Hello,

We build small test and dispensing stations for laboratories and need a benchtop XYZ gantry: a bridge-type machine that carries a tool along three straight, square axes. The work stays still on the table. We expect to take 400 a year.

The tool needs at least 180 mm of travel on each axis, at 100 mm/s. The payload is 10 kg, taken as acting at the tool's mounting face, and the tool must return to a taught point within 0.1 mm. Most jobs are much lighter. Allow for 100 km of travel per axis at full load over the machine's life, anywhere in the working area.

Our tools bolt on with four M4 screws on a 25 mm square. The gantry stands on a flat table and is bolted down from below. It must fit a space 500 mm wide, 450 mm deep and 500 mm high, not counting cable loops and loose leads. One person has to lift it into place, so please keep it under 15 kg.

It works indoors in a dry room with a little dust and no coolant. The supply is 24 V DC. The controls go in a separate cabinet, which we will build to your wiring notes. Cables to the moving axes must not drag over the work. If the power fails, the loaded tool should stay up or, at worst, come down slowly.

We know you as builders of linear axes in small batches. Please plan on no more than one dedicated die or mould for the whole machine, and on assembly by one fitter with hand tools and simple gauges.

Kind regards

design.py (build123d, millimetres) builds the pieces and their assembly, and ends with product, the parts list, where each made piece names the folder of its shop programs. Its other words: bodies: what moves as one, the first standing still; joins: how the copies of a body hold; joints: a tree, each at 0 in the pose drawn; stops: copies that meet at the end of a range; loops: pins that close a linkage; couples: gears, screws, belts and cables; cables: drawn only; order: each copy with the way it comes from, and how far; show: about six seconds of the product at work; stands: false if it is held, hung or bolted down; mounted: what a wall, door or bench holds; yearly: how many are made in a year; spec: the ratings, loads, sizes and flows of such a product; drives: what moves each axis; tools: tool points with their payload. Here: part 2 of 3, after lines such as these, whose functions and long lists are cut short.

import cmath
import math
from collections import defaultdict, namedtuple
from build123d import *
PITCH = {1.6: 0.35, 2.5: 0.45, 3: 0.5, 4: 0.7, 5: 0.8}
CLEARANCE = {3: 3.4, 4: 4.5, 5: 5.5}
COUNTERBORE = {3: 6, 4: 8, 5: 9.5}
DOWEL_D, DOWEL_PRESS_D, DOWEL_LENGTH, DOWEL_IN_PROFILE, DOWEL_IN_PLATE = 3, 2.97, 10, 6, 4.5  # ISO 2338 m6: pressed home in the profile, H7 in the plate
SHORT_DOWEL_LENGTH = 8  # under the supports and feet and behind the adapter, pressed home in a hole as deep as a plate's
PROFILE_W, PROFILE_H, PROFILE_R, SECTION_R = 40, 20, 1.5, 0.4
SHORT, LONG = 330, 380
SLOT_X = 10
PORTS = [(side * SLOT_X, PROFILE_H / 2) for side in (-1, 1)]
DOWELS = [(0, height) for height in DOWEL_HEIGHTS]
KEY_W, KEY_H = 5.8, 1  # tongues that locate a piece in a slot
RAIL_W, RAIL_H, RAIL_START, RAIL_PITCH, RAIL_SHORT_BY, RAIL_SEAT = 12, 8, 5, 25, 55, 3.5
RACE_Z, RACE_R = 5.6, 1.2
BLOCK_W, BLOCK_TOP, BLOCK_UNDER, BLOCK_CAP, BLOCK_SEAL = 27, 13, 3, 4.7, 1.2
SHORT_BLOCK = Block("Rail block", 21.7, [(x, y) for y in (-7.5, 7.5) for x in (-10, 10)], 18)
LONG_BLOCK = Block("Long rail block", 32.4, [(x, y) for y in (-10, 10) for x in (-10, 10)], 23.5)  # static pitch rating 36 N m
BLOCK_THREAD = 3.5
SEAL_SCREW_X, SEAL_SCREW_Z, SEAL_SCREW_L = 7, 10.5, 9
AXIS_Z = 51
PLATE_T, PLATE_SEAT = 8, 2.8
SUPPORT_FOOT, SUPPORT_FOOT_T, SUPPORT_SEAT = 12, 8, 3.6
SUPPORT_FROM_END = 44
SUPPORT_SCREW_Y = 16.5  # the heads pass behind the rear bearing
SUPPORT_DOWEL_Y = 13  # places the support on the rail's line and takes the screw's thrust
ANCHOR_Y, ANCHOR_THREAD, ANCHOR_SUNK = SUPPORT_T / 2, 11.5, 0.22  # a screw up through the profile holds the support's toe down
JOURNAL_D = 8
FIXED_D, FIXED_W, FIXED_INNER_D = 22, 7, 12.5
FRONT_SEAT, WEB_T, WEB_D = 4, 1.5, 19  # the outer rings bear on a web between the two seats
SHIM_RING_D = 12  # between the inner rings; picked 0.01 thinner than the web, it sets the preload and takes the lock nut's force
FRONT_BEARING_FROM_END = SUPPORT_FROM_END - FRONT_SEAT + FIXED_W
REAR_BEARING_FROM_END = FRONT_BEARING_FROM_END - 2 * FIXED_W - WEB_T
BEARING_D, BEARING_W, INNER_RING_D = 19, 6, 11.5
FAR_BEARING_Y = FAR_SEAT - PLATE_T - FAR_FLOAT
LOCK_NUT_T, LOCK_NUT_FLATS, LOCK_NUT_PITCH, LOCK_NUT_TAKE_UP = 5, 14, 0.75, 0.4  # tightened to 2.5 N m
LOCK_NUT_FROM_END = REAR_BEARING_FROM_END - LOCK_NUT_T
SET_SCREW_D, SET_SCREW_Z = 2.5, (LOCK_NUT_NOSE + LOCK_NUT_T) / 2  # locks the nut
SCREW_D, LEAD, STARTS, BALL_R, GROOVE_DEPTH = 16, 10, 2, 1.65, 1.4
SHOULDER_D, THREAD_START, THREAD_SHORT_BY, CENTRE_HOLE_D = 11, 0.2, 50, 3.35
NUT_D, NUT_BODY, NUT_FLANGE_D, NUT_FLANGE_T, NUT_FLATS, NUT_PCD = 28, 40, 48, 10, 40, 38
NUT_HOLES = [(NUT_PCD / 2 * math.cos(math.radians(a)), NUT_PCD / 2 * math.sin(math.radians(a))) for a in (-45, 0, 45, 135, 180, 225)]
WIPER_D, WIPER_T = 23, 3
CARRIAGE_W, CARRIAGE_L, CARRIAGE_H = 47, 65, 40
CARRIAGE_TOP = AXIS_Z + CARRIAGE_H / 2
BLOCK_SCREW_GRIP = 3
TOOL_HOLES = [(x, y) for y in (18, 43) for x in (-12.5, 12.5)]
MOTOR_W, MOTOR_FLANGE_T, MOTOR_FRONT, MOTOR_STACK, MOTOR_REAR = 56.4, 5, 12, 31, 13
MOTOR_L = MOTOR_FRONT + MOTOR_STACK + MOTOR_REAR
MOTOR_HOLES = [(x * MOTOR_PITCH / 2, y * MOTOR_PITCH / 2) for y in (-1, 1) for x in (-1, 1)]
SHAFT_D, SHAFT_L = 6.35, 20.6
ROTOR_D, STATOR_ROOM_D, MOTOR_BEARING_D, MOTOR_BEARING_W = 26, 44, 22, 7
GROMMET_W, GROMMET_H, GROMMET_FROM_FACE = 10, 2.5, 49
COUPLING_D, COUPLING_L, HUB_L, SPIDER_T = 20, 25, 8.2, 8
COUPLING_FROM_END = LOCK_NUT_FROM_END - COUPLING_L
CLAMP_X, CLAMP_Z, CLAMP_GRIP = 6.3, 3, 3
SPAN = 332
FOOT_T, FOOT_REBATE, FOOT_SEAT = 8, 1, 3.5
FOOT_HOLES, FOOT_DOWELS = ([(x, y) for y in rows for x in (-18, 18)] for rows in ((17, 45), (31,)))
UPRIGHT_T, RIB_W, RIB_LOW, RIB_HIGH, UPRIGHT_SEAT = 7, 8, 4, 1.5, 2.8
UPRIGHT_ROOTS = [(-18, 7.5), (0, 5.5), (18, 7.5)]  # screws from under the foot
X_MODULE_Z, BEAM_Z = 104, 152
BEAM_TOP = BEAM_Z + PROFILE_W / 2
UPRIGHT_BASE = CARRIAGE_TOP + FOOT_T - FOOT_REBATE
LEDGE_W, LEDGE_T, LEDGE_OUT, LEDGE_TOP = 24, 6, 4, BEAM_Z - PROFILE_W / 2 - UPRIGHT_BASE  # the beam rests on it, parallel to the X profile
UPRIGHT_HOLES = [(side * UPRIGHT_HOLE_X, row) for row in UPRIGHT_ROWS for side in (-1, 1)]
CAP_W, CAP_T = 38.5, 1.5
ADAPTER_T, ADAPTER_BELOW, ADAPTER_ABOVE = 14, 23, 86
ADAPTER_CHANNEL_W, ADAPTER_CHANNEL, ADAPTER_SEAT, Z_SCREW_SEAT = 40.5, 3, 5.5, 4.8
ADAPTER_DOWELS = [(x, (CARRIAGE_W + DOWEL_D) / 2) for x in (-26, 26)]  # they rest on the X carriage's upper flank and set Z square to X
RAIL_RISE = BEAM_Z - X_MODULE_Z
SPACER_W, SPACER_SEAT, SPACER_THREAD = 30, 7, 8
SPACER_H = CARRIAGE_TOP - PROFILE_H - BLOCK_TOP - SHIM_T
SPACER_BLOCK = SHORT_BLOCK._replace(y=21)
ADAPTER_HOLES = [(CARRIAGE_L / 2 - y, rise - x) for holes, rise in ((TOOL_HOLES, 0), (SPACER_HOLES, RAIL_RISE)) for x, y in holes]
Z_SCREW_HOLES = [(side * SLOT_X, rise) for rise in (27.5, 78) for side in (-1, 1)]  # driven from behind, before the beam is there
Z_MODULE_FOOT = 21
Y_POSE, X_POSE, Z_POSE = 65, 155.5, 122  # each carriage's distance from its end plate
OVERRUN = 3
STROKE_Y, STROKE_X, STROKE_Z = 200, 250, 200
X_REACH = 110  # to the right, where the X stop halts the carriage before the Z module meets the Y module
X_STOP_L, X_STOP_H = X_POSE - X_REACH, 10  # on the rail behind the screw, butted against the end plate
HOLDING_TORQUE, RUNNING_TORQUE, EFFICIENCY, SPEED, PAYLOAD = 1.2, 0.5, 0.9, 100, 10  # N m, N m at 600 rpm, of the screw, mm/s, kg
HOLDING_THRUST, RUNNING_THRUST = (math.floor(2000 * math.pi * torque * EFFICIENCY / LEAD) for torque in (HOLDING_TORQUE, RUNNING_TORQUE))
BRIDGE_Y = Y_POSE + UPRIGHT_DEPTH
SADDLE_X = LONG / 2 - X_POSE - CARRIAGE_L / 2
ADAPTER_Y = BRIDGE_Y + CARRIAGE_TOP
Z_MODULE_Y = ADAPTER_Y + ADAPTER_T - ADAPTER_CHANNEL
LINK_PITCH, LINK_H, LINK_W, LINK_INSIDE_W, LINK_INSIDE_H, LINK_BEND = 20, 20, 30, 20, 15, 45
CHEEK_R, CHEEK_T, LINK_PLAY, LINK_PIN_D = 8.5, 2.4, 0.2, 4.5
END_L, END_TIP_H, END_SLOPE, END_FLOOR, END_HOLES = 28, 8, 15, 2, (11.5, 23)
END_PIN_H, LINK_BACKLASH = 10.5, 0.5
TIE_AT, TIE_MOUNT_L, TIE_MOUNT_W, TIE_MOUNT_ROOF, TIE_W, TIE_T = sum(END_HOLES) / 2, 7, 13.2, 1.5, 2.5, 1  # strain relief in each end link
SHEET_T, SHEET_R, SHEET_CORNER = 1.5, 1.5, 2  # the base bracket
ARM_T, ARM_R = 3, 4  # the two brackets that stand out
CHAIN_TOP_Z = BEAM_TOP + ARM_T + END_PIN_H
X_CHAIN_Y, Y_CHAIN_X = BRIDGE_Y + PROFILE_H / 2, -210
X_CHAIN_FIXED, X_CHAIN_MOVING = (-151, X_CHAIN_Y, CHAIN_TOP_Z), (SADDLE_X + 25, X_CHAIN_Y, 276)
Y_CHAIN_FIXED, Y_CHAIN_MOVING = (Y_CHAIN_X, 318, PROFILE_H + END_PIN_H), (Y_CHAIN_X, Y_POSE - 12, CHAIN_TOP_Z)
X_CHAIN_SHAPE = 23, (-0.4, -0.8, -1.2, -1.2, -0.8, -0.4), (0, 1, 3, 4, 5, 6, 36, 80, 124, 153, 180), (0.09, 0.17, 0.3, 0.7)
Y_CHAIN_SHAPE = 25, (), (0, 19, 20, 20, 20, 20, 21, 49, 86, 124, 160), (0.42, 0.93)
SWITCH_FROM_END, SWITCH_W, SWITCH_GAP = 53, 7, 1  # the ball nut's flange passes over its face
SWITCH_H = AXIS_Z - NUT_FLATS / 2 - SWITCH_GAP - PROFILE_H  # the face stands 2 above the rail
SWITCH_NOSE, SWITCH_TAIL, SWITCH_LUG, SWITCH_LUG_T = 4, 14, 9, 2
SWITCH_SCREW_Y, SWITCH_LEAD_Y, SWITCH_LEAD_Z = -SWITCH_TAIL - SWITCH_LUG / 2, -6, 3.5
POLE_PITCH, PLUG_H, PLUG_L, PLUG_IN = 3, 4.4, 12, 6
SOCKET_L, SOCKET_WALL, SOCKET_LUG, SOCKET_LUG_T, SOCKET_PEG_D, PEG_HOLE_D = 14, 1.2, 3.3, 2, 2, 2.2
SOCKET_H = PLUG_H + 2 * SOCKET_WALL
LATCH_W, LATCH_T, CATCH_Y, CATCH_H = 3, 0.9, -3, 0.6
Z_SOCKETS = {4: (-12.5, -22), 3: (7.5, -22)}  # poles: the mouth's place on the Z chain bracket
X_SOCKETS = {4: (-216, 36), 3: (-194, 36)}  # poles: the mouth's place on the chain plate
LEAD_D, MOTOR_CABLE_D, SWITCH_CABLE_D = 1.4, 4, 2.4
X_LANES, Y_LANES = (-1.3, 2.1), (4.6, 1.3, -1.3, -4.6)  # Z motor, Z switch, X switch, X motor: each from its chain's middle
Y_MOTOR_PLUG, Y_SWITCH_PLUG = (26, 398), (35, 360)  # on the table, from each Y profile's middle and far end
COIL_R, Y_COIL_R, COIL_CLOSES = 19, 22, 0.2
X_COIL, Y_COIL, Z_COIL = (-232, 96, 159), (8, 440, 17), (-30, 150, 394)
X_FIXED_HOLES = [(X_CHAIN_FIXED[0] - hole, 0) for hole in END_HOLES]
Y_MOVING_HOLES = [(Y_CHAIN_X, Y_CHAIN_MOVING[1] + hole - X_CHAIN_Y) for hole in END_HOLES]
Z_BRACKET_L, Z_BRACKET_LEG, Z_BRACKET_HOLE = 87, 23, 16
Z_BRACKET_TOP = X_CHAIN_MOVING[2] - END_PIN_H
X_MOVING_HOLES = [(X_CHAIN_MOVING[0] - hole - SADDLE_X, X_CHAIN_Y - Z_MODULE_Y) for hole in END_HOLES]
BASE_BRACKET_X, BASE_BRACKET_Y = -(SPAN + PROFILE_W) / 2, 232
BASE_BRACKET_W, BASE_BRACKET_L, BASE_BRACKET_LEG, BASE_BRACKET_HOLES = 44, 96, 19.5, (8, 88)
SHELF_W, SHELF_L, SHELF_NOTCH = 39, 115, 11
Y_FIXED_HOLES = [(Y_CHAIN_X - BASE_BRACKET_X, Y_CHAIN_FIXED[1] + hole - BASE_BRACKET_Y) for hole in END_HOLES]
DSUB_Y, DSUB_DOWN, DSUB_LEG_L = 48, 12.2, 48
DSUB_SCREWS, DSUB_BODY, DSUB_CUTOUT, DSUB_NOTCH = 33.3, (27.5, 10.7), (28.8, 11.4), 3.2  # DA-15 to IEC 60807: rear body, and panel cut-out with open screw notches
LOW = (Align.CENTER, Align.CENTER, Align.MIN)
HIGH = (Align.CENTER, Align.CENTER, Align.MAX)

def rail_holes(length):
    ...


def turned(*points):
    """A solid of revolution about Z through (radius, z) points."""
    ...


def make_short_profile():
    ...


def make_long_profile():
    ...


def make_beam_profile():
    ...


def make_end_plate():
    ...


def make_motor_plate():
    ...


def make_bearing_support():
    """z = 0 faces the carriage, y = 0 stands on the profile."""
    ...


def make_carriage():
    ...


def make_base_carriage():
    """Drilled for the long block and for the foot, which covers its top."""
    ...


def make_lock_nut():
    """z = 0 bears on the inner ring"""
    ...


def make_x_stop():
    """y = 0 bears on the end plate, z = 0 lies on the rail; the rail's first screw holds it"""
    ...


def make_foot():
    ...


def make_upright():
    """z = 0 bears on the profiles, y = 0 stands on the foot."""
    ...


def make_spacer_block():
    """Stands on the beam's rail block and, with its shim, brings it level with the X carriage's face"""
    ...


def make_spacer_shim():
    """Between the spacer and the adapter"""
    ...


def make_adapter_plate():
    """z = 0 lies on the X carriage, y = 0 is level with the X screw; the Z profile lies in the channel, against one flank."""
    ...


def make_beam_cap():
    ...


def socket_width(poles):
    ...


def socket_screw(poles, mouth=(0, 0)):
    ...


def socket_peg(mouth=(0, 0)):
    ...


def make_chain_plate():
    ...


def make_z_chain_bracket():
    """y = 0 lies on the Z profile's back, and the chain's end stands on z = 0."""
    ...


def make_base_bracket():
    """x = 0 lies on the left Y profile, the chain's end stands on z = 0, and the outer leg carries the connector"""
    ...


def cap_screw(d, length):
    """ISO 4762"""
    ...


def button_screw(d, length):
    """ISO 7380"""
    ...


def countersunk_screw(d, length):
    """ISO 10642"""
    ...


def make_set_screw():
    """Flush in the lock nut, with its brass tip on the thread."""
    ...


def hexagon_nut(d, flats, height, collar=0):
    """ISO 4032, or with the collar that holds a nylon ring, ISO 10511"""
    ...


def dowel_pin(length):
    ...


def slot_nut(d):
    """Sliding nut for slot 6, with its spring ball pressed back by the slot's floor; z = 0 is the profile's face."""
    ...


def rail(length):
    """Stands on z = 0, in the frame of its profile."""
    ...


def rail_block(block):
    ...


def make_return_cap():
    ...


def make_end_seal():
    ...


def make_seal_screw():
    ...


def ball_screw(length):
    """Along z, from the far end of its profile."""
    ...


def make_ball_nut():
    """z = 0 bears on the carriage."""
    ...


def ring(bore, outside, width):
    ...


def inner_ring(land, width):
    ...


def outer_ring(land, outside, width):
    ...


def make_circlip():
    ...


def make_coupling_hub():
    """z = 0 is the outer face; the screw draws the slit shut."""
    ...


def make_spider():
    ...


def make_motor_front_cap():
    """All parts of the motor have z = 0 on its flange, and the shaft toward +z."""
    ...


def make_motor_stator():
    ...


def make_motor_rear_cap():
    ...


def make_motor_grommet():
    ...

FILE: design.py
def make_motor_rotor():
    r, collar, cup = SHAFT_D / 2, MOTOR_BEARING_D / 2 - 0.03, ROTOR_D / 2
    front, rear = 4 - MOTOR_FRONT, MOTOR_REAR - MOTOR_L - 4
    return turned((0, SHAFT_L), (r - 0.4, SHAFT_L), (r, SHAFT_L - 0.4), (r, front + MOTOR_BEARING_W - 0.05), (collar, front + MOTOR_BEARING_W - 0.05), (collar, front), (r, front),
                  (r, -MOTOR_FRONT - 0.5), (cup, -MOTOR_FRONT - 0.5), (cup, rear + 4.5), (r, rear + 4.5), (r, rear), (collar, rear), (collar, rear - MOTOR_BEARING_W + 0.05),
                  (r, rear - MOTOR_BEARING_W + 0.05), (r, 0.5 - MOTOR_L), (0, 0.5 - MOTOR_L))


# A chain link's frame: x from its holes to its pins, z toward the inside of the bend.
def side_plates(outline, hole_at, pin_at):
    """Both side walls: an outer cheek round the hole, an inner cheek round the pin, and the web between."""
    inner, outer = LINK_INSIDE_W / 2, LINK_W / 2 - CHEEK_T
    ends = [(x, 0) for x in (hole_at, pin_at) if x is not None]
    with BuildPart(mode=Mode.PRIVATE) as part:
        with BuildSketch(Plane.XZ.offset(inner)):
            Polygon(*outline, align=None)
            with Locations(*ends):
                Circle(CHEEK_R + LINK_PLAY, mode=Mode.SUBTRACT)
        extrude(amount=LINK_W / 2 - inner)
        for at, start in ((hole_at, outer), (pin_at, inner)):
            if at is not None:
                with BuildSketch(Plane.XZ.offset(start)):
                    Polygon(*outline, align=None)
                    with Locations((at, 0)):
                        Circle(CHEEK_R + LINK_PLAY + 0.5, mode=Mode.INTERSECT)
                        Circle(CHEEK_R)
                        if at == hole_at:
                            Circle(LINK_PIN_D / 2 + LINK_PLAY / 2, mode=Mode.SUBTRACT)
                extrude(amount=CHEEK_T)
        if pin_at is not None:
            with Locations(Location((pin_at, -inner, 0), (90, 0, 0))):
                Cylinder(LINK_PIN_D / 2, LINK_W / 2 - inner - 0.4, align=LOW)
        mirror(about=Plane.XZ)
    return part.part


LINK_RELIEF = LINK_H / 2 * math.tan(math.radians(LINK_BEND / 2))
LINK_BAR_T = (LINK_H - LINK_INSIDE_H) / 2


def make_chain_link():
    h, gap = LINK_H / 2, 0.05
    walls = side_plates([(gap, -h), (LINK_PITCH - gap, -h), (LINK_PITCH - gap, 0), (LINK_PITCH - gap - LINK_RELIEF, h), (gap + LINK_RELIEF, h), (gap, 0)], 0, LINK_PITCH)
    with BuildPart() as part:
        add(walls)
        for z, length in ((LINK_BAR_T / 2 - h, 13), (h - LINK_BAR_T / 2, 10)):
            with Locations((LINK_PITCH / 2, 0, z)):
                Box(length, LINK_INSIDE_W, LINK_BAR_T)
    return part.part


def chain_end(way):
    """The fixed end (-1) has the pins and its floor outside the bend, the moving end (1) the holes and its floor inside."""
    h, gap = LINK_H / 2, 0.05
    tip = [(END_L, -h), (END_L, END_TIP_H - h), (END_L - END_SLOPE, h)] if way < 0 else [(END_L - END_SLOPE, -h), (END_L, h - END_TIP_H), (END_L, h)]
    outline = [(way * x, z) for x, z in [(gap, -h), *tip, (gap + LINK_RELIEF, h), (gap, 0)]][::way]
    walls = side_plates(outline, 0, None) if way > 0 else side_plates(outline, None, 0)
    with BuildPart() as part:
        add(walls)
        with Locations((way * (END_L + 6) / 2, 0, way * (END_PIN_H - END_FLOOR / 2))):
            Box(END_L - 6, LINK_INSIDE_W, END_FLOOR)
        high = END_PIN_H - END_FLOOR - MOTOR_CABLE_D / 2
        with BuildSketch(Plane.XY.offset(way * MOTOR_CABLE_D / 2)):
            with Locations((way * TIE_AT, 0)):
                Rectangle(TIE_MOUNT_L, TIE_MOUNT_W)
            with Locations(*[(way * hole, 0) for hole in END_HOLES]):
                Circle(COUNTERBORE[4] / 2, mode=Mode.SUBTRACT)
        extrude(amount=way * high)
        with Locations((way * TIE_AT, 0, way * (MOTOR_CABLE_D / 2 + TIE_MOUNT_ROOF + TIE_T))):
            Box(TIE_W + 0.1, TIE_MOUNT_W, 2 * TIE_T, mode=Mode.SUBTRACT)
        with Locations(*[(way * hole, 0) for hole in END_HOLES]):
            Hole(CLEARANCE[4] / 2)
    return part.part


def make_cable_tie():
    """Round the cables and the roof of an end link's tie mount; z = 0 is the cables' middle. Drawn tight it bunches them"""
    top, bottom = MOTOR_CABLE_D / 2, -MOTOR_CABLE_D / 2 - TIE_MOUNT_ROOF
    with BuildPart() as part:
        with BuildSketch(Plane.YZ):
            with Locations((0, (top + bottom) / 2)):
                RectangleRounded(TIE_MOUNT_W + 2 * TIE_T, top - bottom + 2 * TIE_T, TIE_T)
                Rectangle(TIE_MOUNT_W, top - bottom, mode=Mode.SUBTRACT)
        extrude(amount=TIE_W / 2, both=True)
        with Locations((0, 0, top)):
            Box(TIE_W + 2, TIE_W + 2, 3, align=LOW)
        with Locations((0, 0, top + TIE_T)):
            Box(TIE_W, TIE_W, 3, align=LOW, mode=Mode.SUBTRACT)
    return part.part


def make_home_switch():
    """Lies on a slot's lips with its tongue between them; it senses upward at y = 0, and its lead leaves the flank away from the rail."""
    ahead = (Align.CENTER, Align.MIN, Align.MIN)
    with BuildPart() as part:
        with Locations((0, -SWITCH_TAIL, 0)):
            Box(SWITCH_W, SWITCH_TAIL + SWITCH_NOSE, SWITCH_H, align=ahead)
        with Locations((0, -SWITCH_TAIL - SWITCH_LUG, 0)):
            Box(SWITCH_W, SWITCH_LUG, SWITCH_LUG_T, align=ahead)
        with Locations((0, 0, -KEY_H)):
            Box(KEY_W, 2 * SWITCH_NOSE, KEY_H, align=LOW)
        with Locations((0, SWITCH_SCREW_Y, SWITCH_LUG_T)):
            CounterSinkHole(CLEARANCE[3] / 2, 3.36, counter_sink_angle=90)
    return part.part


def plug(poles):
    """y = 0 lies in the socket's mouth; the rib is the key, and a fingernail lifts the latch."""
    tail, hook, under = PLUG_L - PLUG_IN, SOCKET_H / 2 + 0.1, SOCKET_H / 2 + CATCH_H + 0.1
    with BuildPart() as part:
        with Locations((0, -PLUG_IN, 0)):
            Box(poles * POLE_PITCH - 0.1, PLUG_L, PLUG_H - 0.1, align=(Align.CENTER, Align.MIN, Align.CENTER))
        chamfer(part.edges().group_by(Axis.Y)[0], 0.4)
        with Locations((POLE_PITCH / 2, -PLUG_IN + 1, PLUG_H / 2 - 0.05)):
            Box(1.4, PLUG_L - 1, 0.6, align=(Align.CENTER, Align.MIN, Align.MIN))
        with BuildSketch(Plane.YZ):
            Polygon((tail, 0), (tail, under + LATCH_T), (CATCH_Y - 2.5, under + LATCH_T), (CATCH_Y - 2.5, under + 0.2), (CATCH_Y - 1, hook), (CATCH_Y - 0.2, hook),
                    (CATCH_Y - 0.2, under), (tail - 1.5, under), (tail - 1.5, 0), align=None)
        extrude(amount=LATCH_W / 2, both=True)
    return part.part


def socket(poles):
    with BuildPart() as part:
        Box(socket_width(poles), SOCKET_L, SOCKET_H, align=(Align.CENTER, Align.MAX, Align.MIN))
        with Locations(socket_screw(poles)):
            Box(2 * SOCKET_LUG, 2 * SOCKET_LUG, SOCKET_LUG_T, align=LOW)
            Hole(CLEARANCE[3] / 2)
        with Locations(socket_peg()):
            Cylinder(SOCKET_PEG_D / 2, SOCKET_LUG_T, align=HIGH)
        with BuildSketch(Plane.YZ):
            Polygon((CATCH_Y, SOCKET_H), (CATCH_Y + 2, SOCKET_H), (CATCH_Y + 0.6, SOCKET_H + CATCH_H), (CATCH_Y, SOCKET_H + CATCH_H), align=None)
        extrude(amount=LATCH_W / 2, both=True)
        with Locations((0, 0, SOCKET_H / 2)):
            Box(poles * POLE_PITCH, PLUG_IN, PLUG_H, align=(Align.CENTER, Align.MAX, Align.CENTER), mode=Mode.SUBTRACT)
        with Locations((POLE_PITCH / 2, 0, SOCKET_H - SOCKET_WALL)):
            Box(1.5, PLUG_IN, 0.6, align=(Align.CENTER, Align.MAX, Align.MIN), mode=Mode.SUBTRACT)
    return part.part


def make_base_connector():
    """DA-15, with z = 0 on the panel."""
    with BuildPart() as part:
        with BuildSketch():
            RectangleRounded(39.2, 12.5, 1)
            with GridLocations(DSUB_SCREWS, 0, 2, 1):
                Circle(1.6, mode=Mode.SUBTRACT)
        extrude(amount=1)
        for size, length in (((25.3, 8.4), 7), (DSUB_BODY, -8)):
            with BuildSketch() as shell:
                Trapezoid(*size, 80)
                fillet(shell.vertices(), 2)
            extrude(amount=length)
        with BuildSketch(Plane.XY.offset(7)):
            with Locations(*[(2.74 * (k - 7) / 2, 1.42 if k % 2 else -1.42) for k in range(15)]):
                Circle(0.6)
        extrude(amount=-4, mode=Mode.SUBTRACT)
    return part.part


def make_jack_post():
    with BuildPart() as part:
        with BuildSketch():
            RegularPolygon(2.4, 6, major_radius=False)
        extrude(amount=5)
        Cylinder(1.5, 5, align=HIGH)
        with Locations((0, 0, 5)):
            Hole(1.4, 4)
    return part.part


# ================================================================ where each copy stands
Module = namedtuple("Module", "name at length size pose frame slide screw switch_x carriage block")
LEFT, RIGHT, CROSS, VERTICAL = (
    Module("Y left", Pos(-SPAN / 2, 0, 0), SHORT, "Short", Y_POSE, "base", "bridge", "Y left screw", SLOT_X, "Base carriage", LONG_BLOCK),
    Module("Y right", Pos(SPAN / 2, 0, 0), SHORT, "Short", Y_POSE, "base", "bridge", "Y right screw", -SLOT_X, "Base carriage", LONG_BLOCK),
    Module("X", Location(Plane((LONG / 2, BRIDGE_Y, X_MODULE_Z), x_dir=(0, 0, -1), z_dir=(0, 1, 0))), LONG, "Long", X_POSE, "bridge", "saddle", "X screw", -SLOT_X, "Carriage", SHORT_BLOCK),
    Module("Z", Location(Plane((SADDLE_X, Z_MODULE_Y, Z_MODULE_FOOT), x_dir=(-1, 0, 0), z_dir=(0, 1, 0))), SHORT, "Short", Z_POSE, "saddle", "tool carriage", "Z screw", -SLOT_X, "Carriage", SHORT_BLOCK),
)
BEAM = Module("beam", Pos(0, 0, RAIL_RISE) * CROSS.at, LONG, "Long", X_POSE, "bridge", "saddle", None, None, None, SPACER_BLOCK)
FLIP = Rot(0, 180, 0)

PLACES = defaultdict(list)  # piece: the places of its copies
BODIES = defaultdict(list)  # body: its copies
WHERE = {}  # copy: its place
JOINS, JOINTS, COUPLES, LOOPS, DRIVES = [], [], [], [], []


def put(piece, body, *places):
    """Enters copies of a piece, and gives their names."""
    names = [f"{piece}-{len(PLACES[piece]) + k + 1}" for k in range(len(places))]
    PLACES[piece] += places
    BODIES[body] += names
    WHERE.update(zip(names, places))
    return names


def numbers(vector):
    return [round(v, 3) + 0.0 for v in vector]


def point(at, x=0, y=0, z=0):
    return numbers((at * Pos(x, y, z)).position)


def way(at, x, y, z):
    return numbers((at * Pos(x, y, z)).position - at.position)


def step(names, direction=None, travel=25):
    return {"put": names, "from": list(direction), "travel": travel} if direction else {"put": names}


def along_own(names, travel=25, axis=(0, 0, 1)):
    """A step for copies that come in along one of their own axes, as a screw does."""
    return step(names, way(WHERE[names[0]], *axis), travel)


def toward_far(m, y, z=AXIS_Z):
    return m.at * Pos(0, y, z) * Rot(90, 0, 0)


def toward_motor(m, y, z=AXIS_Z):
    return toward_far(m, y, z) * FLIP


def slot_nuts(m, piece, faces):
    """Slot nuts under the given places on a profile, each slid in from the nearer end to a gauge; its ball keeps it there."""
    steps, along = [], Vector(way(m.at, 0, 1, 0))
    reach = lambda at: (at.position - m.at.position).dot(along)
    for at in sorted(faces, key=lambda at: abs(reach(at) - m.length / 2)):
        normal = Vector(way(at, 0, 0, 1))
        nut = put(piece, m.frame, Location(Plane(at.position, x_dir=along.cross(normal), z_dir=normal)))
        side = 1 if reach(at) > m.length / 2 else -1
        steps.append(step(nut, numbers(along * side), round(min(reach(at), m.length - reach(at))) + 10))
    return steps


def guide(m, profile):
    """Profile, rail and block. On X the stop's screw takes the rail's first hole."""
    top, up = m.at * Pos(0, 0, PROFILE_H), way(m.at, 0, 0, 1)
    block = top * Pos(0, m.pose + m.block.y, 0)
    ends = [block * Rot(0, 0, turn) * Pos(0, -m.block.steel / 2, 0) for turn in (0, 180)]
    seal_screws = [end * Pos(x, -BLOCK_CAP - BLOCK_SEAL, SEAL_SCREW_Z) * Rot(90, 0, 0) for end in ends for x in (-SEAL_SCREW_X, SEAL_SCREW_X)]
    holes = rail_holes(m.length)[1:] if m is CROSS else rail_holes(m.length)
    return [
        step(put(profile, m.frame, m.at)),
        step(put(f"{m.size} rail", m.frame, top), up),
        along_own(put("Rail screw", m.frame, *[top * Pos(0, y, RAIL_SEAT) for y in holes])),
        step(put(m.block.piece, m.slide, block) + put("Return cap", m.slide, *ends) + put("End seal", m.slide, *ends) + put("Seal screw", m.slide, *seal_screws), way(m.at, 0, -1, 0), m.pose + 50),
    ]


def pressed_dowels(host, body, *faces):
    """Short dowels, pressed home at the given places on a face of the host."""
    dowels = put("Short dowel", body, *[face * Pos(0, 0, -DOWEL_IN_PLATE) for face in faces])
    JOINS.extend([dowel, host, "press"] for dowel in dowels)
    return along_own(dowels)


def end_of_profile(m, profile, piece, face):
    """A plate with its two dowels and two screws. These get their torque last: the end plate's with the carriage run up to it, the motor plate's with the coupling closed."""
    dowels = put("Dowel", m.frame, *[face * Pos(x, y, -DOWEL_IN_PROFILE) for x, y in DOWELS])
    plate = put(piece, m.frame, face)
    JOINS.extend([dowel, profile, "press"] for dowel in dowels)
    return [along_own(dowels), along_own(plate), along_own(put("Plate screw", m.frame, *[face * Pos(x, y, PLATE_SEAT) for x, y in PORTS]))]


def module(m, nuts):
    """One whole axis; nuts: the places where later pieces are screwed into slot nuts."""
    up, to_motor, to_far = way(m.at, 0, 0, 1), way(m.at, 0, 1, 0), way(m.at, 0, -1, 0)
    flange, support_y = toward_motor(m, m.pose + CARRIAGE_L), m.length - SUPPORT_FROM_END
    support_feet = [m.at * Pos(x, support_y + SUPPORT_SCREW_Y, PROFILE_H) for x in (-SLOT_X, SLOT_X)]
    switch = m.at * Pos(m.switch_x, m.length - SWITCH_FROM_END, PROFILE_H)
    steps = guide(m, f"{m.size} profile")
    profile = steps[0]["put"][0]
    steps += [
        *slot_nuts(m, "Slot nut M3", [switch * Pos(0, SWITCH_SCREW_Y)]),
        step(put("Home switch", m.frame, switch), up),
        along_own(put("Switch screw", m.frame, switch * Pos(0, SWITCH_SCREW_Y, SWITCH_LUG_T))),
        *slot_nuts(m, "Slot nut M4", nuts + support_feet),
        pressed_dowels(profile, m.frame, m.at * Pos(0, support_y + SUPPORT_DOWEL_Y, PROFILE_H)),
        *end_of_profile(m, profile, "End plate", toward_far(m, 0, 0)),
    ]
    if m is CROSS:
        stop = m.at * Pos(0, 0, PROFILE_H + RAIL_H)
        steps += [along_own(put("X stop", m.frame, stop)), along_own(put("Stop screw", m.frame, stop * Pos(0, rail_holes(m.length)[0], X_STOP_H)), 40)]
    steps += [
        step(put(m.carriage, m.slide, m.at * Pos(0, m.pose, AXIS_Z)), up),
        along_own(put("Block screw", m.slide, *[m.at * Pos(x, m.pose + m.block.y + y, PROFILE_H + BLOCK_TOP + BLOCK_SCREW_GRIP) for x, y in m.block.holes]), 50),
    ]

    # The screw with its nut. It is wound out through the end plate while the support comes down on its dowel, and back through the bearings.
    screw, nut = put(f"{m.size} ball screw", m.screw, toward_motor(m, 0)), put("Ball nut", m.slide, flange)
    wiper = put("Nut wiper", m.slide, flange * Pos(0, 0, NUT_FLANGE_T - WIPER_T))
    pair = [toward_motor(m, m.length - FRONT_BEARING_FROM_END), toward_far(m, m.length - REAR_BEARING_FROM_END)]
    support = put("Bearing support", m.frame, toward_motor(m, support_y, PROFILE_H))
    outers, inners = put("Fixed bearing outer", m.frame, *pair), put("Fixed bearing inner", m.screw, *pair)
    shim = put("Shim ring", m.screw, pair[0] * Pos(0, 0, FIXED_W))
    steps += [
        step(screw + nut + wiper, to_motor, m.length + 20),
        {"group": f"{m.name} support", "steps": [step(support), step([outers[0], inners[0]], to_far), step(shim, to_motor), step([outers[1], inners[1]], to_motor)]},
        step([f"@{m.name} support"], up, 70) | {"aside": {screw[0]: way(m.at, 0, -3 * LEAD, 0)}},
    ]

    # The floating end. With the screw on its line the support, the lock nut and the ball nut's flange are tightened.
    far, clip = toward_far(m, FAR_BEARING_Y), put("Circlip", m.screw, toward_far(m, FAR_BEARING_Y - BEARING_W))
    lock_nut = pair[1] * FLIP
    steps += [
        step(put("Far bearing outer", m.frame, far) + put("Far bearing inner", m.screw, far), to_far),
        step(clip, to_far),
        along_own(put("Anchor screw", m.frame, m.at * Pos(0, support_y + ANCHOR_Y, ANCHOR_SUNK) * FLIP), 40),
        along_own(put("Support screw", m.frame, *[foot * Pos(0, 0, SUPPORT_SEAT) for foot in support_feet]), 50),
        along_own(put("Lock nut", m.screw, lock_nut)),
        along_own(put("Set screw", m.screw, lock_nut * Pos(0, LOCK_NUT_FLATS / 2, SET_SCREW_Z) * Rot(-90, 0, 0))),
        along_own(put("Nut screw", m.slide, *[flange * Pos(x, y, NUT_FLANGE_T) for x, y in NUT_HOLES])),
    ]

    # Coupling and motor.
    hubs_at = [toward_motor(m, m.length - COUPLING_FROM_END - COUPLING_L), toward_far(m, m.length - COUPLING_FROM_END)]
    hubs = put("Coupling hub", m.screw, *hubs_at)
    clamps = put("Clamp screw", m.screw, *[hub * Pos(CLAMP_X, CLAMP_GRIP, CLAMP_Z) * Rot(-90, 0, 0) for hub in hubs_at])
    steps += [step(hubs + put("Spider", m.screw, hubs_at[0] * Pos(0, 0, HUB_L)), to_motor, 40)]
    steps += end_of_profile(m, profile, "Motor plate", toward_motor(m, m.length, 0))
    face = toward_far(m, m.length + PLATE_T)
    stator, rotor = put("Motor stator", m.frame, face), put("Motor rotor", m.screw, face)
    steps += [
        step(stator + rotor + [put(piece, m.frame, face)[0] for piece in ("Motor front cap", "Motor rear cap", "Motor grommet")], to_motor, 40),
        along_own(put("Motor screw", m.frame, *[face * Pos(x, y, -MOTOR_FLANGE_T) * FLIP for x, y in MOTOR_HOLES]), 70),
        along_own(clamps),
    ]

    JOINS.extend([[hubs[0], screw[0], "clamp"], [hubs[1], rotor[0], "clamp"], [clip[0], screw[0], "snap"]])
    JOINS.append([wiper[0], nut[0], "press"])
    JOINTS.append({"name": m.screw, "type": "hinge", "on": m.frame, "moves": m.screw, "at": point(toward_motor(m, support_y)), "axis": to_motor})
    axis = m.name[0]
    COUPLES.append({"follows": m.screw, "drive": axis, "ratio": (360 if axis == "X" else -360) / LEAD, "between": [screw[0], nut[0]], "unit": True})
    DRIVES.append({"joint": axis, "by": [stator[0], rotor[0]], "rated": RUNNING_THRUST, "peak": HOLDING_THRUST, "speed": SPEED})
    return [{"group": m.name, "steps": steps}]


Chain = namedtuple("Chain", "axis fixed moving along shape start end middle")
X_CHAIN = Chain("X", X_CHAIN_FIXED, X_CHAIN_MOVING, Vector(1, 0, 0), X_CHAIN_SHAPE, "bridge", "saddle", 17)
Y_CHAIN = Chain("Y", Y_CHAIN_FIXED, Y_CHAIN_MOVING, Vector(0, -1, 0), Y_CHAIN_SHAPE, "base", "bridge", 19)
UP = Vector(0, 0, 1)


def chain_slopes(chain, travel=0):
    """Each link's slope in degrees, with the chain's axis moved by travel."""
    count, head, loop, tail = chain.shape
    reach = Vector(chain.moving) - Vector(chain.fixed)
    goal = complex(reach.dot(chain.along) + travel * sum(chain.along), reach.Z)

    def slopes(flat, top):
        places = [min(max(k - flat, 0), len(loop) - 1.001) for k in range(len(head), count - len(tail))]
        rising = [min(top, loop[int(p)] + p % 1 * (loop[int(p) + 1] - loop[int(p)])) for p in places]
        return [*head, *rising, *[top + share * (180 - top) for share in tail]]

    def miss(flat, top):
        return sum(cmath.rect(LINK_PITCH, math.radians(slope)) for slope in slopes(flat, top)) - goal

    flat, top = 9 + travel * sum(chain.along) / LINK_PITCH / 2, loop[-2]
    for _ in range(20):
        error = miss(flat, top)
        by_flat, by_top = (miss(flat + 1e-4, top) - error) / 1e-4, (miss(flat, top + 1e-4) - error) / 1e-4
        flat -= (error / by_top).imag / (by_flat / by_top).imag
        top -= (error / by_flat).imag / (by_top / by_flat).imag
    return slopes(flat, top)


def chain_bends(chain, travel=0):
    """The bend at each link's own hinge. Links hang from both ends, and the pin in the middle closes the loop."""
    slopes = chain_slopes(chain, travel)
    bends = [after - before for before, after in zip([0, *slopes], [*slopes, 180])]
    return bends[:chain.middle] + bends[chain.middle + 1:]


def lay_chain(chain):
    """Gives the step for the two ends, the steps that snap the links in and tie the cables, and the body and place of each point on the cables' way."""
    axis, pins, slopes = chain.along.cross(UP), [Vector(chain.fixed)], chain_slopes(chain)
    at = lambda pin, x: Location(Plane(pin, x_dir=x, z_dir=axis.cross(x)))
    bodies = [chain.start, *[f"{chain.axis} link {k + 1}" for k in range(len(slopes))], chain.end]
    steps, links = [], []
    for k, (slope, bent) in enumerate(zip(slopes, chain_bends(chain)), 1):
        x = chain.along * math.cos(math.radians(slope)) + UP * math.sin(math.radians(slope))
        pins.append(pins[-1] + x * LINK_PITCH)
        on, pin, turn = (bodies[k - 1], pins[-2], axis) if k <= chain.middle else (bodies[k + 1], pins[-1], -axis)
        JOINTS.append({"name": bodies[k], "type": "hinge", "on": on, "moves": bodies[k], "at": numbers(pin), "axis": numbers(turn), "range": numbers([-LINK_BACKLASH - bent, LINK_BEND - bent]), "limp": True})
        links.append((bodies[k], at(pins[-2], x) * Pos(LINK_PITCH / 2, 0, 0)))
        steps.append({"put": put("Chain link", bodies[k], at(pins[-2], x)), "in_place": "opened"})
    LOOPS.append({"between": bodies[chain.middle:chain.middle + 2], "at": numbers(pins[chain.middle]), "axis": numbers(axis)})
    ends = put("Chain fixed end", chain.start, at(pins[0], chain.along)) + put("Chain moving end", chain.end, at(pins[-1], -chain.along))
    mounts = [(chain.start, WHERE[ends[0]] * Pos(-TIE_AT, 0, 0)), (chain.end, WHERE[ends[1]] * Pos(TIE_AT, 0, 0))]
    for end, (body, mount) in zip(ends, mounts):
        tie = put("Cable tie", body, Location(Plane(mount.position, x_dir=chain.along, z_dir=UP)))
        steps.append({"put": tie, "in_place": "tied"})
        JOINS.append([tie[0], end, "tie"])
    return step(ends, UP), steps, [mounts[0], *links, mounts[1]]


def show(*stations):
    moves = []
    for start, end in zip(stations, stations[1:]):
        lengths = [abs(b - a) for a, b in zip(start, end)]
        count = max(1, math.ceil(max(lengths[:2]) / 10))
        for k in range(1, count + 1):
            move = {axis: a + (b - a) * k / count for axis, a, b in zip("XYZ", start, end)}
            for chain in (X_CHAIN, Y_CHAIN):
                turns = [now - drawn for now, drawn in zip(chain_bends(chain, move[chain.axis]), chain_bends(chain))]
                move |= {f"{chain.axis} link {n}": turn for n, turn in enumerate(turns[1:-1], 2)}
            moves.append({"move": dict(zip(move, numbers(move.values()))), "seconds": max(lengths) / count / SPEED, "steady": count > 1})
    return moves


def chain_screws(piece, body, sheet, holes, nuts_under=None):
    """Screws through a chain end's floor and the sheet whose top is at the given place; nuts_under: the sheet's thickness, if they have nuts of their own."""
    steps = [along_own(put(piece, body, *[sheet * Pos(x, y, END_FLOOR) for x, y in holes]))]
    return steps + [along_own(put("Chain nut", body, *[sheet * Pos(x, y, -nuts_under) * FLIP for x, y in holes]), 8)] if nuts_under else steps


def sockets(body, sheet, mouths):
    """The two sockets on a bracket, with their screws and plugs."""
    steps = []
    for poles, mouth in mouths.items():
        kind, at = {4: "Motor", 3: "Switch"}[poles], sheet * Pos(*mouth)
        fixed, loose = put(f"{kind} socket", body, at), put(f"{kind} plug", body, at * Pos(0, 0, SOCKET_H / 2))
        steps += [along_own(fixed), along_own(put("Socket screw", body, sheet * Pos(*socket_screw(poles, mouth), SOCKET_LUG_T))), along_own(loose, 8, (0, 1, 0))]
        JOINS.append([loose[0], fixed[0], "snap"])
    return steps


UPRIGHTS = [Pos(side * SPAN / 2, BRIDGE_Y, UPRIGHT_BASE) * Rot(90, 0, 0) for side in (-1, 1)]
ADAPTER = Location(Plane((SADDLE_X, ADAPTER_Y, X_MODULE_Z), x_dir=(-1, 0, 0), z_dir=(0, 1, 0)))
SPACER = BEAM.at * Pos(0, X_POSE, PROFILE_H + BLOCK_TOP)
CHAIN_PLATE = Pos(0, X_CHAIN_Y, BEAM_TOP)
Z_BRACKET = Pos(SADDLE_X, Z_MODULE_Y, Z_BRACKET_TOP)
BASE_BRACKET = Pos(BASE_BRACKET_X, BASE_BRACKET_Y, PROFILE_H)
CONNECTOR = BASE_BRACKET * Location(Plane((-BASE_BRACKET_W, DSUB_Y, -DSUB_DOWN), x_dir=(0, -1, 0), z_dir=(-1, 0, 0)))
POST_FACES = [CONNECTOR * Pos(side * DSUB_SCREWS / 2, 0, 0) for side in (-1, 1)]
Y_MOTOR_PLUGS = [m.at * Pos(*Y_MOTOR_PLUG, PLUG_H / 2 - 0.05) for m in (LEFT, RIGHT)]
Y_SWITCH_PLUGS = [m.at * Pos(math.copysign(Y_SWITCH_PLUG[0], m.switch_x), Y_SWITCH_PLUG[1], PLUG_H / 2 - 0.05) * Rot(0, 0, 180) for m in (LEFT, RIGHT)]
# Places on the profiles' faces where a screw goes into a slot nut.
X_MODULE_FACES, BEAM_FACES = ([upright * Pos(*hole) for upright in UPRIGHTS for hole in holes] for holes in (UPRIGHT_HOLES[:4], UPRIGHT_HOLES[4:]))
Z_MODULE_FACES = [ADAPTER * Pos(x, y, ADAPTER_T - ADAPTER_CHANNEL) * FLIP for x, y in Z_SCREW_HOLES]
Z_BRACKET_FACES = [Z_BRACKET * Pos(x, 0, -Z_BRACKET_HOLE) * Rot(90, 0, 0) for x in (-SLOT_X, SLOT_X)]
BASE_BRACKET_FACES = [BASE_BRACKET * Pos(0, y, -PROFILE_H / 2) * Rot(0, -90, 0) for y in BASE_BRACKET_HOLES]
CHAIN_PLATE_FACES = [CHAIN_PLATE * Pos(*hole) for hole in X_FIXED_HOLES]


def lifted(faces, by):
    return [face * Pos(0, 0, by) for face in faces]


def slide(name, m, axis, travel):
    return {"name": name, "type": "slide", "on": m.frame, "moves": m.slide, "at": point(m.at, 0, m.pose + m.block.y, PROFILE_H + RACE_Z), "axis": axis, "range": travel}

JOINTS += [
    slide("Y", LEFT, [0, 1, 0], [OVERRUN - Y_POSE, OVERRUN + STROKE_Y - Y_POSE]),
    slide("X", CROSS, [1, 0, 0], [X_POSE - OVERRUN - STROKE_X, X_REACH]),
    slide("Z", VERTICAL, [0, 0, 1], [OVERRUN - Z_POSE, OVERRUN + STROKE_Z - Z_POSE]),
]

# The base modules, and on each a foot with its upright.
ORDER = module(LEFT, BASE_BRACKET_FACES) + [step(["@Y left"])] + module(RIGHT, []) + [step(["@Y right"], (0, 0, 1))]
for k, (m, upright) in enumerate(zip((LEFT, RIGHT), UPRIGHTS), 1):
    foot = m.at * Pos(0, Y_POSE, CARRIAGE_TOP)
    ORDER += [
        pressed_dowels(f"Base carriage-{k}", "bridge", *[foot * Pos(*dowel) for dowel in FOOT_DOWELS]),
        {"group": f"{m.name} post", "steps": [
            step(put("Foot", "bridge", foot)),
            step(put("Upright", "bridge", upright), (0, 0, 1)),
            along_own(put("Upright screw", "bridge", *[foot * Pos(x, y, FOOT_T - FOOT_REBATE - UPRIGHT_SEAT) * FLIP for x, y in UPRIGHT_ROOTS])),
        ]},
        step([f"@{m.name} post"], (0, 0, 1)),
        along_own(put("Foot screw", "bridge", *[foot * Pos(x, y, FOOT_SEAT) for x, y in FOOT_HOLES])),
    ]

# The X module on the feet's pads, the adapter, and the Z module, which is screwed on from behind before the beam is there.
ORDER += module(CROSS, X_MODULE_FACES) + [
    {"put": ["@X"], "path": [[0, LEDGE_OUT + 2, 0], [0, 0, 120]]},
    along_own(put("Bridge screw", "bridge", *lifted(X_MODULE_FACES, UPRIGHT_SEAT))),
    {"group": "adapter", "steps": [step(put("Adapter plate", "saddle", ADAPTER)), pressed_dowels("Adapter plate-1", "saddle", *[ADAPTER * Pos(*dowel) * FLIP for dowel in ADAPTER_DOWELS])]},
    step(["@adapter"], (0, 1, 0)),
    along_own(put("Adapter screw", "saddle", *[ADAPTER * Pos(-x, y, ADAPTER_SEAT) for x, y in ADAPTER_HOLES[:4]])),
    *module(VERTICAL, Z_MODULE_FACES + Z_BRACKET_FACES),
    step(["@Z"], (0, 1, 0)),
    along_own(put("Z screw", "saddle", *lifted(Z_MODULE_FACES, Z_SCREW_SEAT))),
]

# The beam, with the second rail and the spacer, comes down onto its ledges with room to spare; the shim then fills the gap to the adapter.
CAPS = [toward_far(BEAM, 0, 0), toward_motor(BEAM, LONG, 0)]
ORDER += [
    {"group": "beam", "steps": guide(BEAM, "Beam profile") + [
        *slot_nuts(BEAM, "Slot nut M4", BEAM_FACES + CHAIN_PLATE_FACES),
        along_own(put("Spacer block", "saddle", SPACER)),
        along_own(put("Spacer screw", "saddle", *[SPACER * Pos(x, SPACER_BLOCK.y + y, SPACER_SEAT) for x, y in SPACER_BLOCK.holes]), 50),
    ]},
    step(["@beam"], (0, 0, 1), 300),
    along_own(put("Bridge screw", "bridge", *lifted(BEAM_FACES, UPRIGHT_SEAT))),
    step(put("Spacer shim", "saddle", SPACER * Pos(0, 0, SPACER_H)), (0, 0, 1), 60),
    along_own(put("Adapter screw", "saddle", *[ADAPTER * Pos(-x, y, ADAPTER_SEAT) for x, y in ADAPTER_HOLES[4:]])),
    *[s for cap in CAPS for s in (along_own(put("Beam cap", "bridge", cap)), along_own(put("Cap screw", "bridge", *[cap * Pos(x, y, CAP_T) for x, y in PORTS])))],
]

# Brackets, chains and plugs.
(X_ENDS, X_SNAPS, X_LINKS), (Y_ENDS, Y_SNAPS, Y_LINKS) = lay_chain(X_CHAIN), lay_chain(Y_CHAIN)
CHAIN_PLATE_TOP = CHAIN_PLATE * Pos(0, 0, ARM_T)
ORDER += [
    step(put("Z chain bracket", "saddle", Z_BRACKET), (0, -1, 0)),
    along_own(put("Z bracket screw", "saddle", *lifted(Z_BRACKET_FACES, ARM_T))),
    {"group": "base bracket", "steps": [
        step(put("Base bracket", "base", BASE_BRACKET)),
        along_own(put("Base connector", "base", CONNECTOR)),
        along_own(put("Jack post", "base", *lifted(POST_FACES, 1))),
        along_own(put("Jack nut", "base", *[face * FLIP for face in lifted(POST_FACES, -SHEET_T)]), 8),
    ]},
    step(["@base bracket"], (-1, 0, 0)),
    along_own(put("Base bracket screw", "base", *lifted(BASE_BRACKET_FACES, SHEET_T)), 50),
    along_own(put("Chain plate", "bridge", CHAIN_PLATE)),
    X_ENDS,
    *chain_screws("Short chain screw", "bridge", CHAIN_PLATE_TOP, X_FIXED_HOLES),
    *chain_screws("Long chain screw", "saddle", Z_BRACKET, X_MOVING_HOLES, ARM_T),
    Y_ENDS,
    *chain_screws("Short chain screw", "base", BASE_BRACKET, Y_FIXED_HOLES, SHEET_T),
    *chain_screws("Long chain screw", "bridge", CHAIN_PLATE_TOP, Y_MOVING_HOLES, ARM_T),
    *X_SNAPS,
    *Y_SNAPS,
    *sockets("saddle", Z_BRACKET, Z_SOCKETS),
    *sockets("bridge", CHAIN_PLATE_TOP, X_SOCKETS),
    step(put("Motor plug", "base", *Y_MOTOR_PLUGS) + put("Switch plug", "base", *Y_SWITCH_PLUGS), UP),
]


# ================================================================ leads and cables
def cable(d, finish, corners):
    """A cable through (body, point) corners, each rounded to a little over 3 d, or to the radius that follows the point."""
    points = [Vector(corner[1]) for corner in corners]
    through = [(corners[0][0], points[0], (points[1] - points[0]).normalized())]
    for k in range(1, len(points) - 1):
        before, after = points[k] - points[k - 1], points[k + 1] - points[k]
        radius = corners[k][2] if len(corners[k]) > 2 else 3.1 * d
        run = radius * math.tan(math.radians(before.get_angle(after)) / 2)
        for leg, side in ((before, -1), (after, 1)):
            spot = points[k] + leg.normalized() * side * run
            if (spot - through[-1][1]).dot(leg.normalized()) > 0.3:
                through.append((corners[k][0], spot, leg.normalized()))
    through.append((corners[-1][0], points[-1], (points[-1] - points[-2]).normalized()))
    return {"d": d, "finish": finish, "through": [[body, numbers(spot), numbers(heading)] for body, spot, heading in through]}


def on(body, *points):
    return [(body, p) for p in points]


def coil(centre, u, v, start, corners, radius=COIL_R, pitch=0):
    """Corners of a coil of leads from u toward v, an eighth of a turn apart and closing in; it advances by pitch a turn."""
    axis, spots = u.cross(v), []
    for k in range(corners):
        size, angle = radius - COIL_CLOSES * k, math.radians(start + 45 * k)
        spots.append((Vector(centre) + (u * math.cos(angle) + v * math.sin(angle)) * size / math.cos(math.pi / 8) + axis * pitch * k / 8, -axis, size - 0.5))
    return spots


def motor_leads(m, plug, way_there):
    """The four leads side by side, from the grommet to the plug; way_there: (corner, the direction across the four, bend radius)."""
    grommet = toward_far(m, m.length + PLATE_T) * Pos(0, -MOTOR_W / 2 - GROMMET_H, -GROMMET_FROM_FACE)
    order, leads = math.copysign(1, way_there[-1][1].dot(Vector(way(plug, 1, 0, 0)))), []
    for k, colour in enumerate(("red", "blue", "green", "black")):
        beside = (k - 1.5) * (LEAD_D + 0.1)
        middle = [Vector(corner) + across * beside for corner, across, *_ in way_there]
        corners = [(m.frame, spot, *corner[2:]) for spot, corner in zip(middle, way_there)]
        leads.append(cable(LEAD_D, f"{colour} plastic", [(m.frame, grommet.position + way_there[0][1] * beside), *corners, (m.frame, point(plug, order * beside, PLUG_L - PLUG_IN))]))
    return leads


def switch_lead(m, plug, corners):
    """Out of the switch's flank, clear over the profile's edge and under the carriage, and on to the plug."""
    out = [point(m.at, math.copysign(x, m.switch_x), m.length - SWITCH_FROM_END + SWITCH_LEAD_Y, PROFILE_H + SWITCH_LEAD_Z) for x in (SLOT_X + SWITCH_W / 2, PROFILE_W / 2 + 6)]
    return cable(SWITCH_CABLE_D, "grey plastic", on(m.frame, *out, *corners, point(plug, 0, PLUG_L - PLUG_IN)))


def through_chain(links, lane):
    """From the moving end to the fixed one, lane mm off the middle."""
    return [(body, point(at, 0, lane), 0) for body, at in links[::-1]]


def chain_cable(d, start, runs):
    """runs: lists of corners; the points inside the links take the links' own direction."""
    laid = cable(d, "black rubber", start + [corner for run in runs for corner in run])
    places = dict(X_LINKS[1:-1] + Y_LINKS[1:-1])
    for spot in laid["through"]:
        if spot[0] in places:
            spot[2] = way(places[spot[0]], -1, 0, 0)
    return laid


def down_to_connector(lane, y):
    """Through the Y chain, round the end of the shelf and back under it."""
    x, z, top = Y_CHAIN_X + lane, Y_CHAIN_FIXED[2], BASE_BRACKET_Y + SHELF_L + 16
    cup = point(CONNECTOR, -y, 0, -8)
    return through_chain(Y_LINKS, lane) + on("base", (x, top, z), (x, top, 4), (x + 10, cup[1], cup[2]), cup)


def socket_tail(sheet, mouths, poles):
    return point(sheet, mouths[poles][0], mouths[poles][1] - SOCKET_L, SOCKET_H / 2)


def wiring():
    ex, ey, ez = Vector(1, 0, 0), Vector(0, 1, 0), UP
    x_plug, z_plug = ({poles: sheet * Pos(*mouth, SOCKET_H / 2) for poles, mouth in mouths.items()} for sheet, mouths in ((CHAIN_PLATE_TOP, X_SOCKETS), (Z_BRACKET, Z_SOCKETS)))
    cables = []

    # Y: the leads lie coiled on the table behind each motor.
    for m, motor_plug, switch_plug in zip((LEFT, RIGHT), Y_MOTOR_PLUGS, Y_SWITCH_PLUGS):
        x, y, inward = m.at.position.X, SHORT + PLATE_T + GROMMET_FROM_FACE, m.switch_x / SLOT_X
        centre = m.at.position + Vector(Y_COIL)
        side, high, tail = centre.X - Y_COIL_R, centre.Z, motor_plug.position
        cables += motor_leads(m, motor_plug, [((x, y, high - 4), ex), ((x, y + 10, high - 4), ex), ((side, y + 24, high), ex + ez), ((side, y + 36, high), ez),
                                              *coil(centre, -ex, ey, 22.5, 19, Y_COIL_R, 6), ((tail.X, centre.Y, 3.2), ez), ((tail.X, centre.Y - 18, 3.2), ez - ex, 9), ((tail.X, tail.Y + 11, tail.Z), -ex, 9)])
        cables.append(switch_lead(m, switch_plug, [(x + inward * 27, 296, 2.2), (switch_plug.position.X, 320, 2.2)]))

    # X and Z: the coils hang beside the motors.
    x_tail, z_tail, x_grommet = x_plug[4].position, z_plug[4].position, -LONG / 2 - PLATE_T - GROMMET_FROM_FACE
    cables += motor_leads(CROSS, x_plug[4], [((x_grommet, 88, X_MODULE_Z), ex), ((-249, 88, 122), ex), ((-251, 96, 140), -ey),
                                             *coil(X_COIL, -ex, ez, 22.5, 17), ((-232, 98, 178), ex - ey), ((-234, 140, 178), ex - ey), ((x_tail.X, 140, x_tail.Z), -ex - ey)])
    cables += motor_leads(VERTICAL, z_plug[4], [((SADDLE_X, 150, Z_MODULE_FOOT + SHORT + PLATE_T + GROMMET_FROM_FACE), ex), ((-12, 150, 413), ey),
                                                *coil(Z_COIL, ex, ez, 112.5, 20), ((-8, 150, 376), ey), ((-8, 152, 362), ex), ((-8, 152, 346), ex),
                                                ((-8, 160.5, 330), ex * 0.95), ((-8, 160.5, 295), ex * 0.95), ((-8, 152, 286), ex), ((z_tail.X, 152, 277), ex), ((z_tail.X, 152, z_tail.Z), ex)])
    cables.append(switch_lead(CROSS, x_plug[3], [(-168, 101, 140), (-176, 140, 150), (x_plug[3].position.X, 140, x_plug[3].position.Z)]))
    cables.append(switch_lead(VERTICAL, z_plug[3], [(28, 152, 284), (z_plug[3].position.X, 152, z_plug[3].position.Z)]))

    # Flexible cables through the chains.
    z_motor, z_switch, x_motor, x_switch = (socket_tail(sheet, mouths, poles) for sheet, mouths in ((Z_BRACKET, Z_SOCKETS), (CHAIN_PLATE_TOP, X_SOCKETS)) for poles in (4, 3))
    high, low, y = X_CHAIN_MOVING[2], CHAIN_TOP_Z, X_CHAIN_Y
    lane_y, lane_x = [y + lane for lane in X_LANES], [Y_CHAIN_X + lane for lane in Y_LANES]
    onward = [through_chain(X_LINKS, X_LANES[k]) + on("bridge", (lane_x[k], lane_y[k], low)) for k in range(2)]
    down = [down_to_connector(lane, cup) for lane, cup in zip(Y_LANES, (-8, -2.5, 2.5, 8))]
    cables += [
        chain_cable(MOTOR_CABLE_D, on("saddle", z_motor, (z_motor[0], y + 26, z_motor[2]), (z_motor[0] - 3, lane_y[0], high)), [onward[0], down[0]]),
        chain_cable(SWITCH_CABLE_D, on("saddle", z_switch, (z_switch[0], y + 22, z_switch[2]), (-8, y + 22, high + 2), (-8, lane_y[1], high + 1)), [onward[1], down[1]]),
        chain_cable(SWITCH_CABLE_D, on("bridge", x_switch, (x_switch[0], y + 13, x_switch[2]), (lane_x[2], y + 13, low - 3), (lane_x[2], y - 10, low)), [down[2]]),
        chain_cable(MOTOR_CABLE_D, on("bridge", x_motor, (x_motor[0], y + 14, x_motor[2]), (lane_x[3], y - 6, low)), [down[3]]),
    ]
    return cables


def placed(piece, shape):
    return [at * shape for at in PLACES[piece]]


if __name__ == "__main__":
    assembly = Compound(children=[
        *placed("Short profile", make_short_profile()),  # Short profile
        *placed("Long profile", make_long_profile()),  # Long profile
        *placed("Beam profile", make_beam_profile()),  # Beam profile
        *placed("End plate", make_end_plate()),  # End plate
        *placed("Motor plate", make_motor_plate()),  # Motor plate
        *placed("Bearing support", make_bearing_support()),  # Bearing support
        *placed("Carriage", make_carriage()),  # Carriage
        *placed("Base carriage", make_base_carriage()),  # Base carriage
        *placed("Lock nut", make_lock_nut()),  # Lock nut
        *placed("X stop", make_x_stop()),  # X stop
        *placed("Foot", make_foot()),  # Foot
        *placed("Upright", make_upright()),  # Upright
        *placed("Spacer block", make_spacer_block()),  # Spacer block
        *placed("Spacer shim", make_spacer_shim()),  # Spacer shim
        *placed("Adapter plate", make_adapter_plate()),  # Adapter plate
        *placed("Beam cap", make_beam_cap()),  # Beam cap
        *placed("Chain plate", make_chain_plate()),  # Chain plate
        *placed("Z chain bracket", make_z_chain_bracket()),  # Z chain bracket
        *placed("Base bracket", make_base_bracket()),  # Base bracket
        *placed("Short rail", rail(SHORT)),  # Short rail
        *placed("Long rail", rail(LONG)),  # Long rail
        *placed("Rail block", rail_block(SHORT_BLOCK)),  # Rail block
        *placed("Long rail block", rail_block(LONG_BLOCK)),  # Long rail block
        *placed("Return cap", make_return_cap()),  # Return cap
        *placed("End seal", make_end_seal()),  # End seal
        *placed("Seal screw", make_seal_screw()),  # Seal screw
        *placed("Short ball screw", ball_screw(SHORT)),  # Short ball screw
        *placed("Long ball screw", ball_screw(LONG)),  # Long ball screw
        *placed("Ball nut", make_ball_nut()),  # Ball nut
        *placed("Nut wiper", ring(SCREW_D + 0.1, WIPER_D, WIPER_T)),  # Nut wiper
        *placed("Fixed bearing outer", outer_ring(FIXED_INNER_D, FIXED_D, FIXED_W)),  # Fixed bearing outer
        *placed("Fixed bearing inner", inner_ring(FIXED_INNER_D, FIXED_W)),  # Fixed bearing inner
        *placed("Shim ring", ring(JOURNAL_D + 0.05, SHIM_RING_D, WEB_T)),  # Shim ring
        *placed("Set screw", make_set_screw()),  # Set screw
        *placed("Far bearing outer", outer_ring(INNER_RING_D, BEARING_D, BEARING_W)),  # Far bearing outer
        *placed("Far bearing inner", inner_ring(INNER_RING_D, BEARING_W)),  # Far bearing inner
        *placed("Circlip", make_circlip()),  # Circlip
        *placed("Coupling hub", make_coupling_hub()),  # Coupling hub
        *placed("Spider", make_spider()),  # Spider
        *placed("Clamp screw", cap_screw(2.5, 8)),  # Clamp screw
        *placed("Motor front cap", make_motor_front_cap()),  # Motor front cap
        *placed("Motor stator", make_motor_stator()),  # Motor stator
        *placed("Motor rear cap", make_motor_rear_cap()),  # Motor rear cap
        *placed("Motor grommet", make_motor_grommet()),  # Motor grommet
        *placed("Motor rotor", make_motor_rotor()),  # Motor rotor
        *placed("Chain fixed end", chain_end(-1)),  # Chain fixed end
        *placed("Chain link", make_chain_link()),  # Chain link
        *placed("Chain moving end", chain_end(1)),  # Chain moving end
        *placed("Home switch", make_home_switch()),  # Home switch
        *placed("Switch screw", countersunk_screw(3, 6)),  # Switch screw
        *placed("Motor socket", socket(4)),  # Motor socket
        *placed("Switch socket", socket(3)),  # Switch socket
        *placed("Motor plug", plug(4)),  # Motor plug
        *placed("Switch plug", plug(3)),  # Switch plug
        *placed("Base connector", make_base_connector()),  # Base connector
        *placed("Jack post", make_jack_post()),  # Jack post
        *placed("Dowel", dowel_pin(DOWEL_LENGTH)),  # Dowel
        *placed("Short dowel", dowel_pin(SHORT_DOWEL_LENGTH)),  # Short dowel
        *placed("Slot nut M3", slot_nut(3)),  # Slot nut M3
        *placed("Slot nut M4", slot_nut(4)),  # Slot nut M4
        *placed("Chain nut", hexagon_nut(4, 7, 3.2, collar=1.8)),  # Chain nut
        *placed("Jack nut", hexagon_nut(3, 5.5, 2.4)),  # Jack nut
        *placed("Cable tie", make_cable_tie()),  # Cable tie
        *placed("Rail screw", cap_screw(3, 8)),  # Rail screw
        *placed("Stop screw", cap_screw(3, 25)),  # Stop screw
        *placed("Block screw", cap_screw(3, 6)),  # Block screw
        *placed("Spacer screw", cap_screw(3, 10)),  # Spacer screw
        *placed("Nut screw", cap_screw(5, 20)),  # Nut screw
        *placed("Support screw", cap_screw(4, 8)),  # Support screw
        *placed("Anchor screw", countersunk_screw(4, 30)),  # Anchor screw
        *placed("Plate screw", cap_screw(5, 16)),  # Plate screw
        *placed("Motor screw", cap_screw(4, 12)),  # Motor screw
        *placed("Upright screw", cap_screw(4, 10)),  # Upright screw
        *placed("Foot screw", cap_screw(4, 10)),  # Foot screw
        *placed("Bridge screw", cap_screw(4, 8)),  # Bridge screw
        *placed("Adapter screw", cap_screw(4, 12)),  # Adapter screw
        *placed("Z screw", cap_screw(4, 10)),  # Z screw
        *placed("Cap screw", button_screw(5, 12)),  # Cap screw
        *placed("Base bracket screw", button_screw(4, 6)),  # Base bracket screw
        *placed("Z bracket screw", button_screw(4, 8)),  # Z bracket screw
        *placed("Short chain screw", button_screw(4, 10)),  # Short chain screw
        *placed("Long chain screw", button_screw(4, 12)),  # Long chain screw
        *placed("Socket screw", button_screw(3, 5)),  # Socket screw
    ])


def made(name, material, finish, threads=()):
    entry = {"folder": name.lower().replace(" ", "_"), "material": material, "finish": finish}
    return {name: entry | {"threads": list(threads)} if threads else entry}


def bought(what, finish, grams, material="steel", **more):
    return {"bought": what, "finish": finish, "material": material, "grams": grams, **more}


def thread(d, start, end, male=False, pitch=None):
    return {"male": male, "d": d, "pitch": pitch or PITCH[d], "from": list(start), "to": list(end)}


def screw_unit(length):
    end = length - LOCK_NUT_FROM_END - LOCK_NUT_TAKE_UP
    return bought(BALL_SCREW, "chrome", round(1.32 * (length - THREAD_SHORT_BY) + 15), threads=[thread(JOURNAL_D, (0, 0, end - LOCK_NUT_T - 1), (0, 0, end), True, LOCK_NUT_PITCH)])


def block_unit(block, grams):
    top = [thread(3, (x, y, BLOCK_TOP), (x, y, BLOCK_TOP - BLOCK_THREAD)) for x, y in block.holes]
    ends = [thread(1.6, (x, -block.steel / 2, SEAL_SCREW_Z), (x, block.steel / 2, SEAL_SCREW_Z)) for x in (-SEAL_SCREW_X, SEAL_SCREW_X)]
    return bought(GUIDE, BRIGHT, grams, threads=top + ends)


TOOL_POINT = point(VERTICAL.at, 0, Z_POSE + sum(y for _, y in TOOL_HOLES) / len(TOOL_HOLES), CARRIAGE_TOP)
BRIGHT, PLATED, BLACKENED = "stainless steel", "zinc steel", "blackened steel"
MILLED, BLACK, CLEAR = "aluminium 6061-T6", "black anodised", "anodised aluminium"
GUIDE = "MGN12 miniature linear guide, rail and ball block C or H"
BALL_SCREW = "ball screw 1610 C7 with flanged nut and machined ends"
MOTOR = "stepper motor NEMA 23, 57 x 56, 24 V 2.8 A 1.2 N m"
COUPLING = "clamping jaw coupling 20 x 25, bores 6.35"
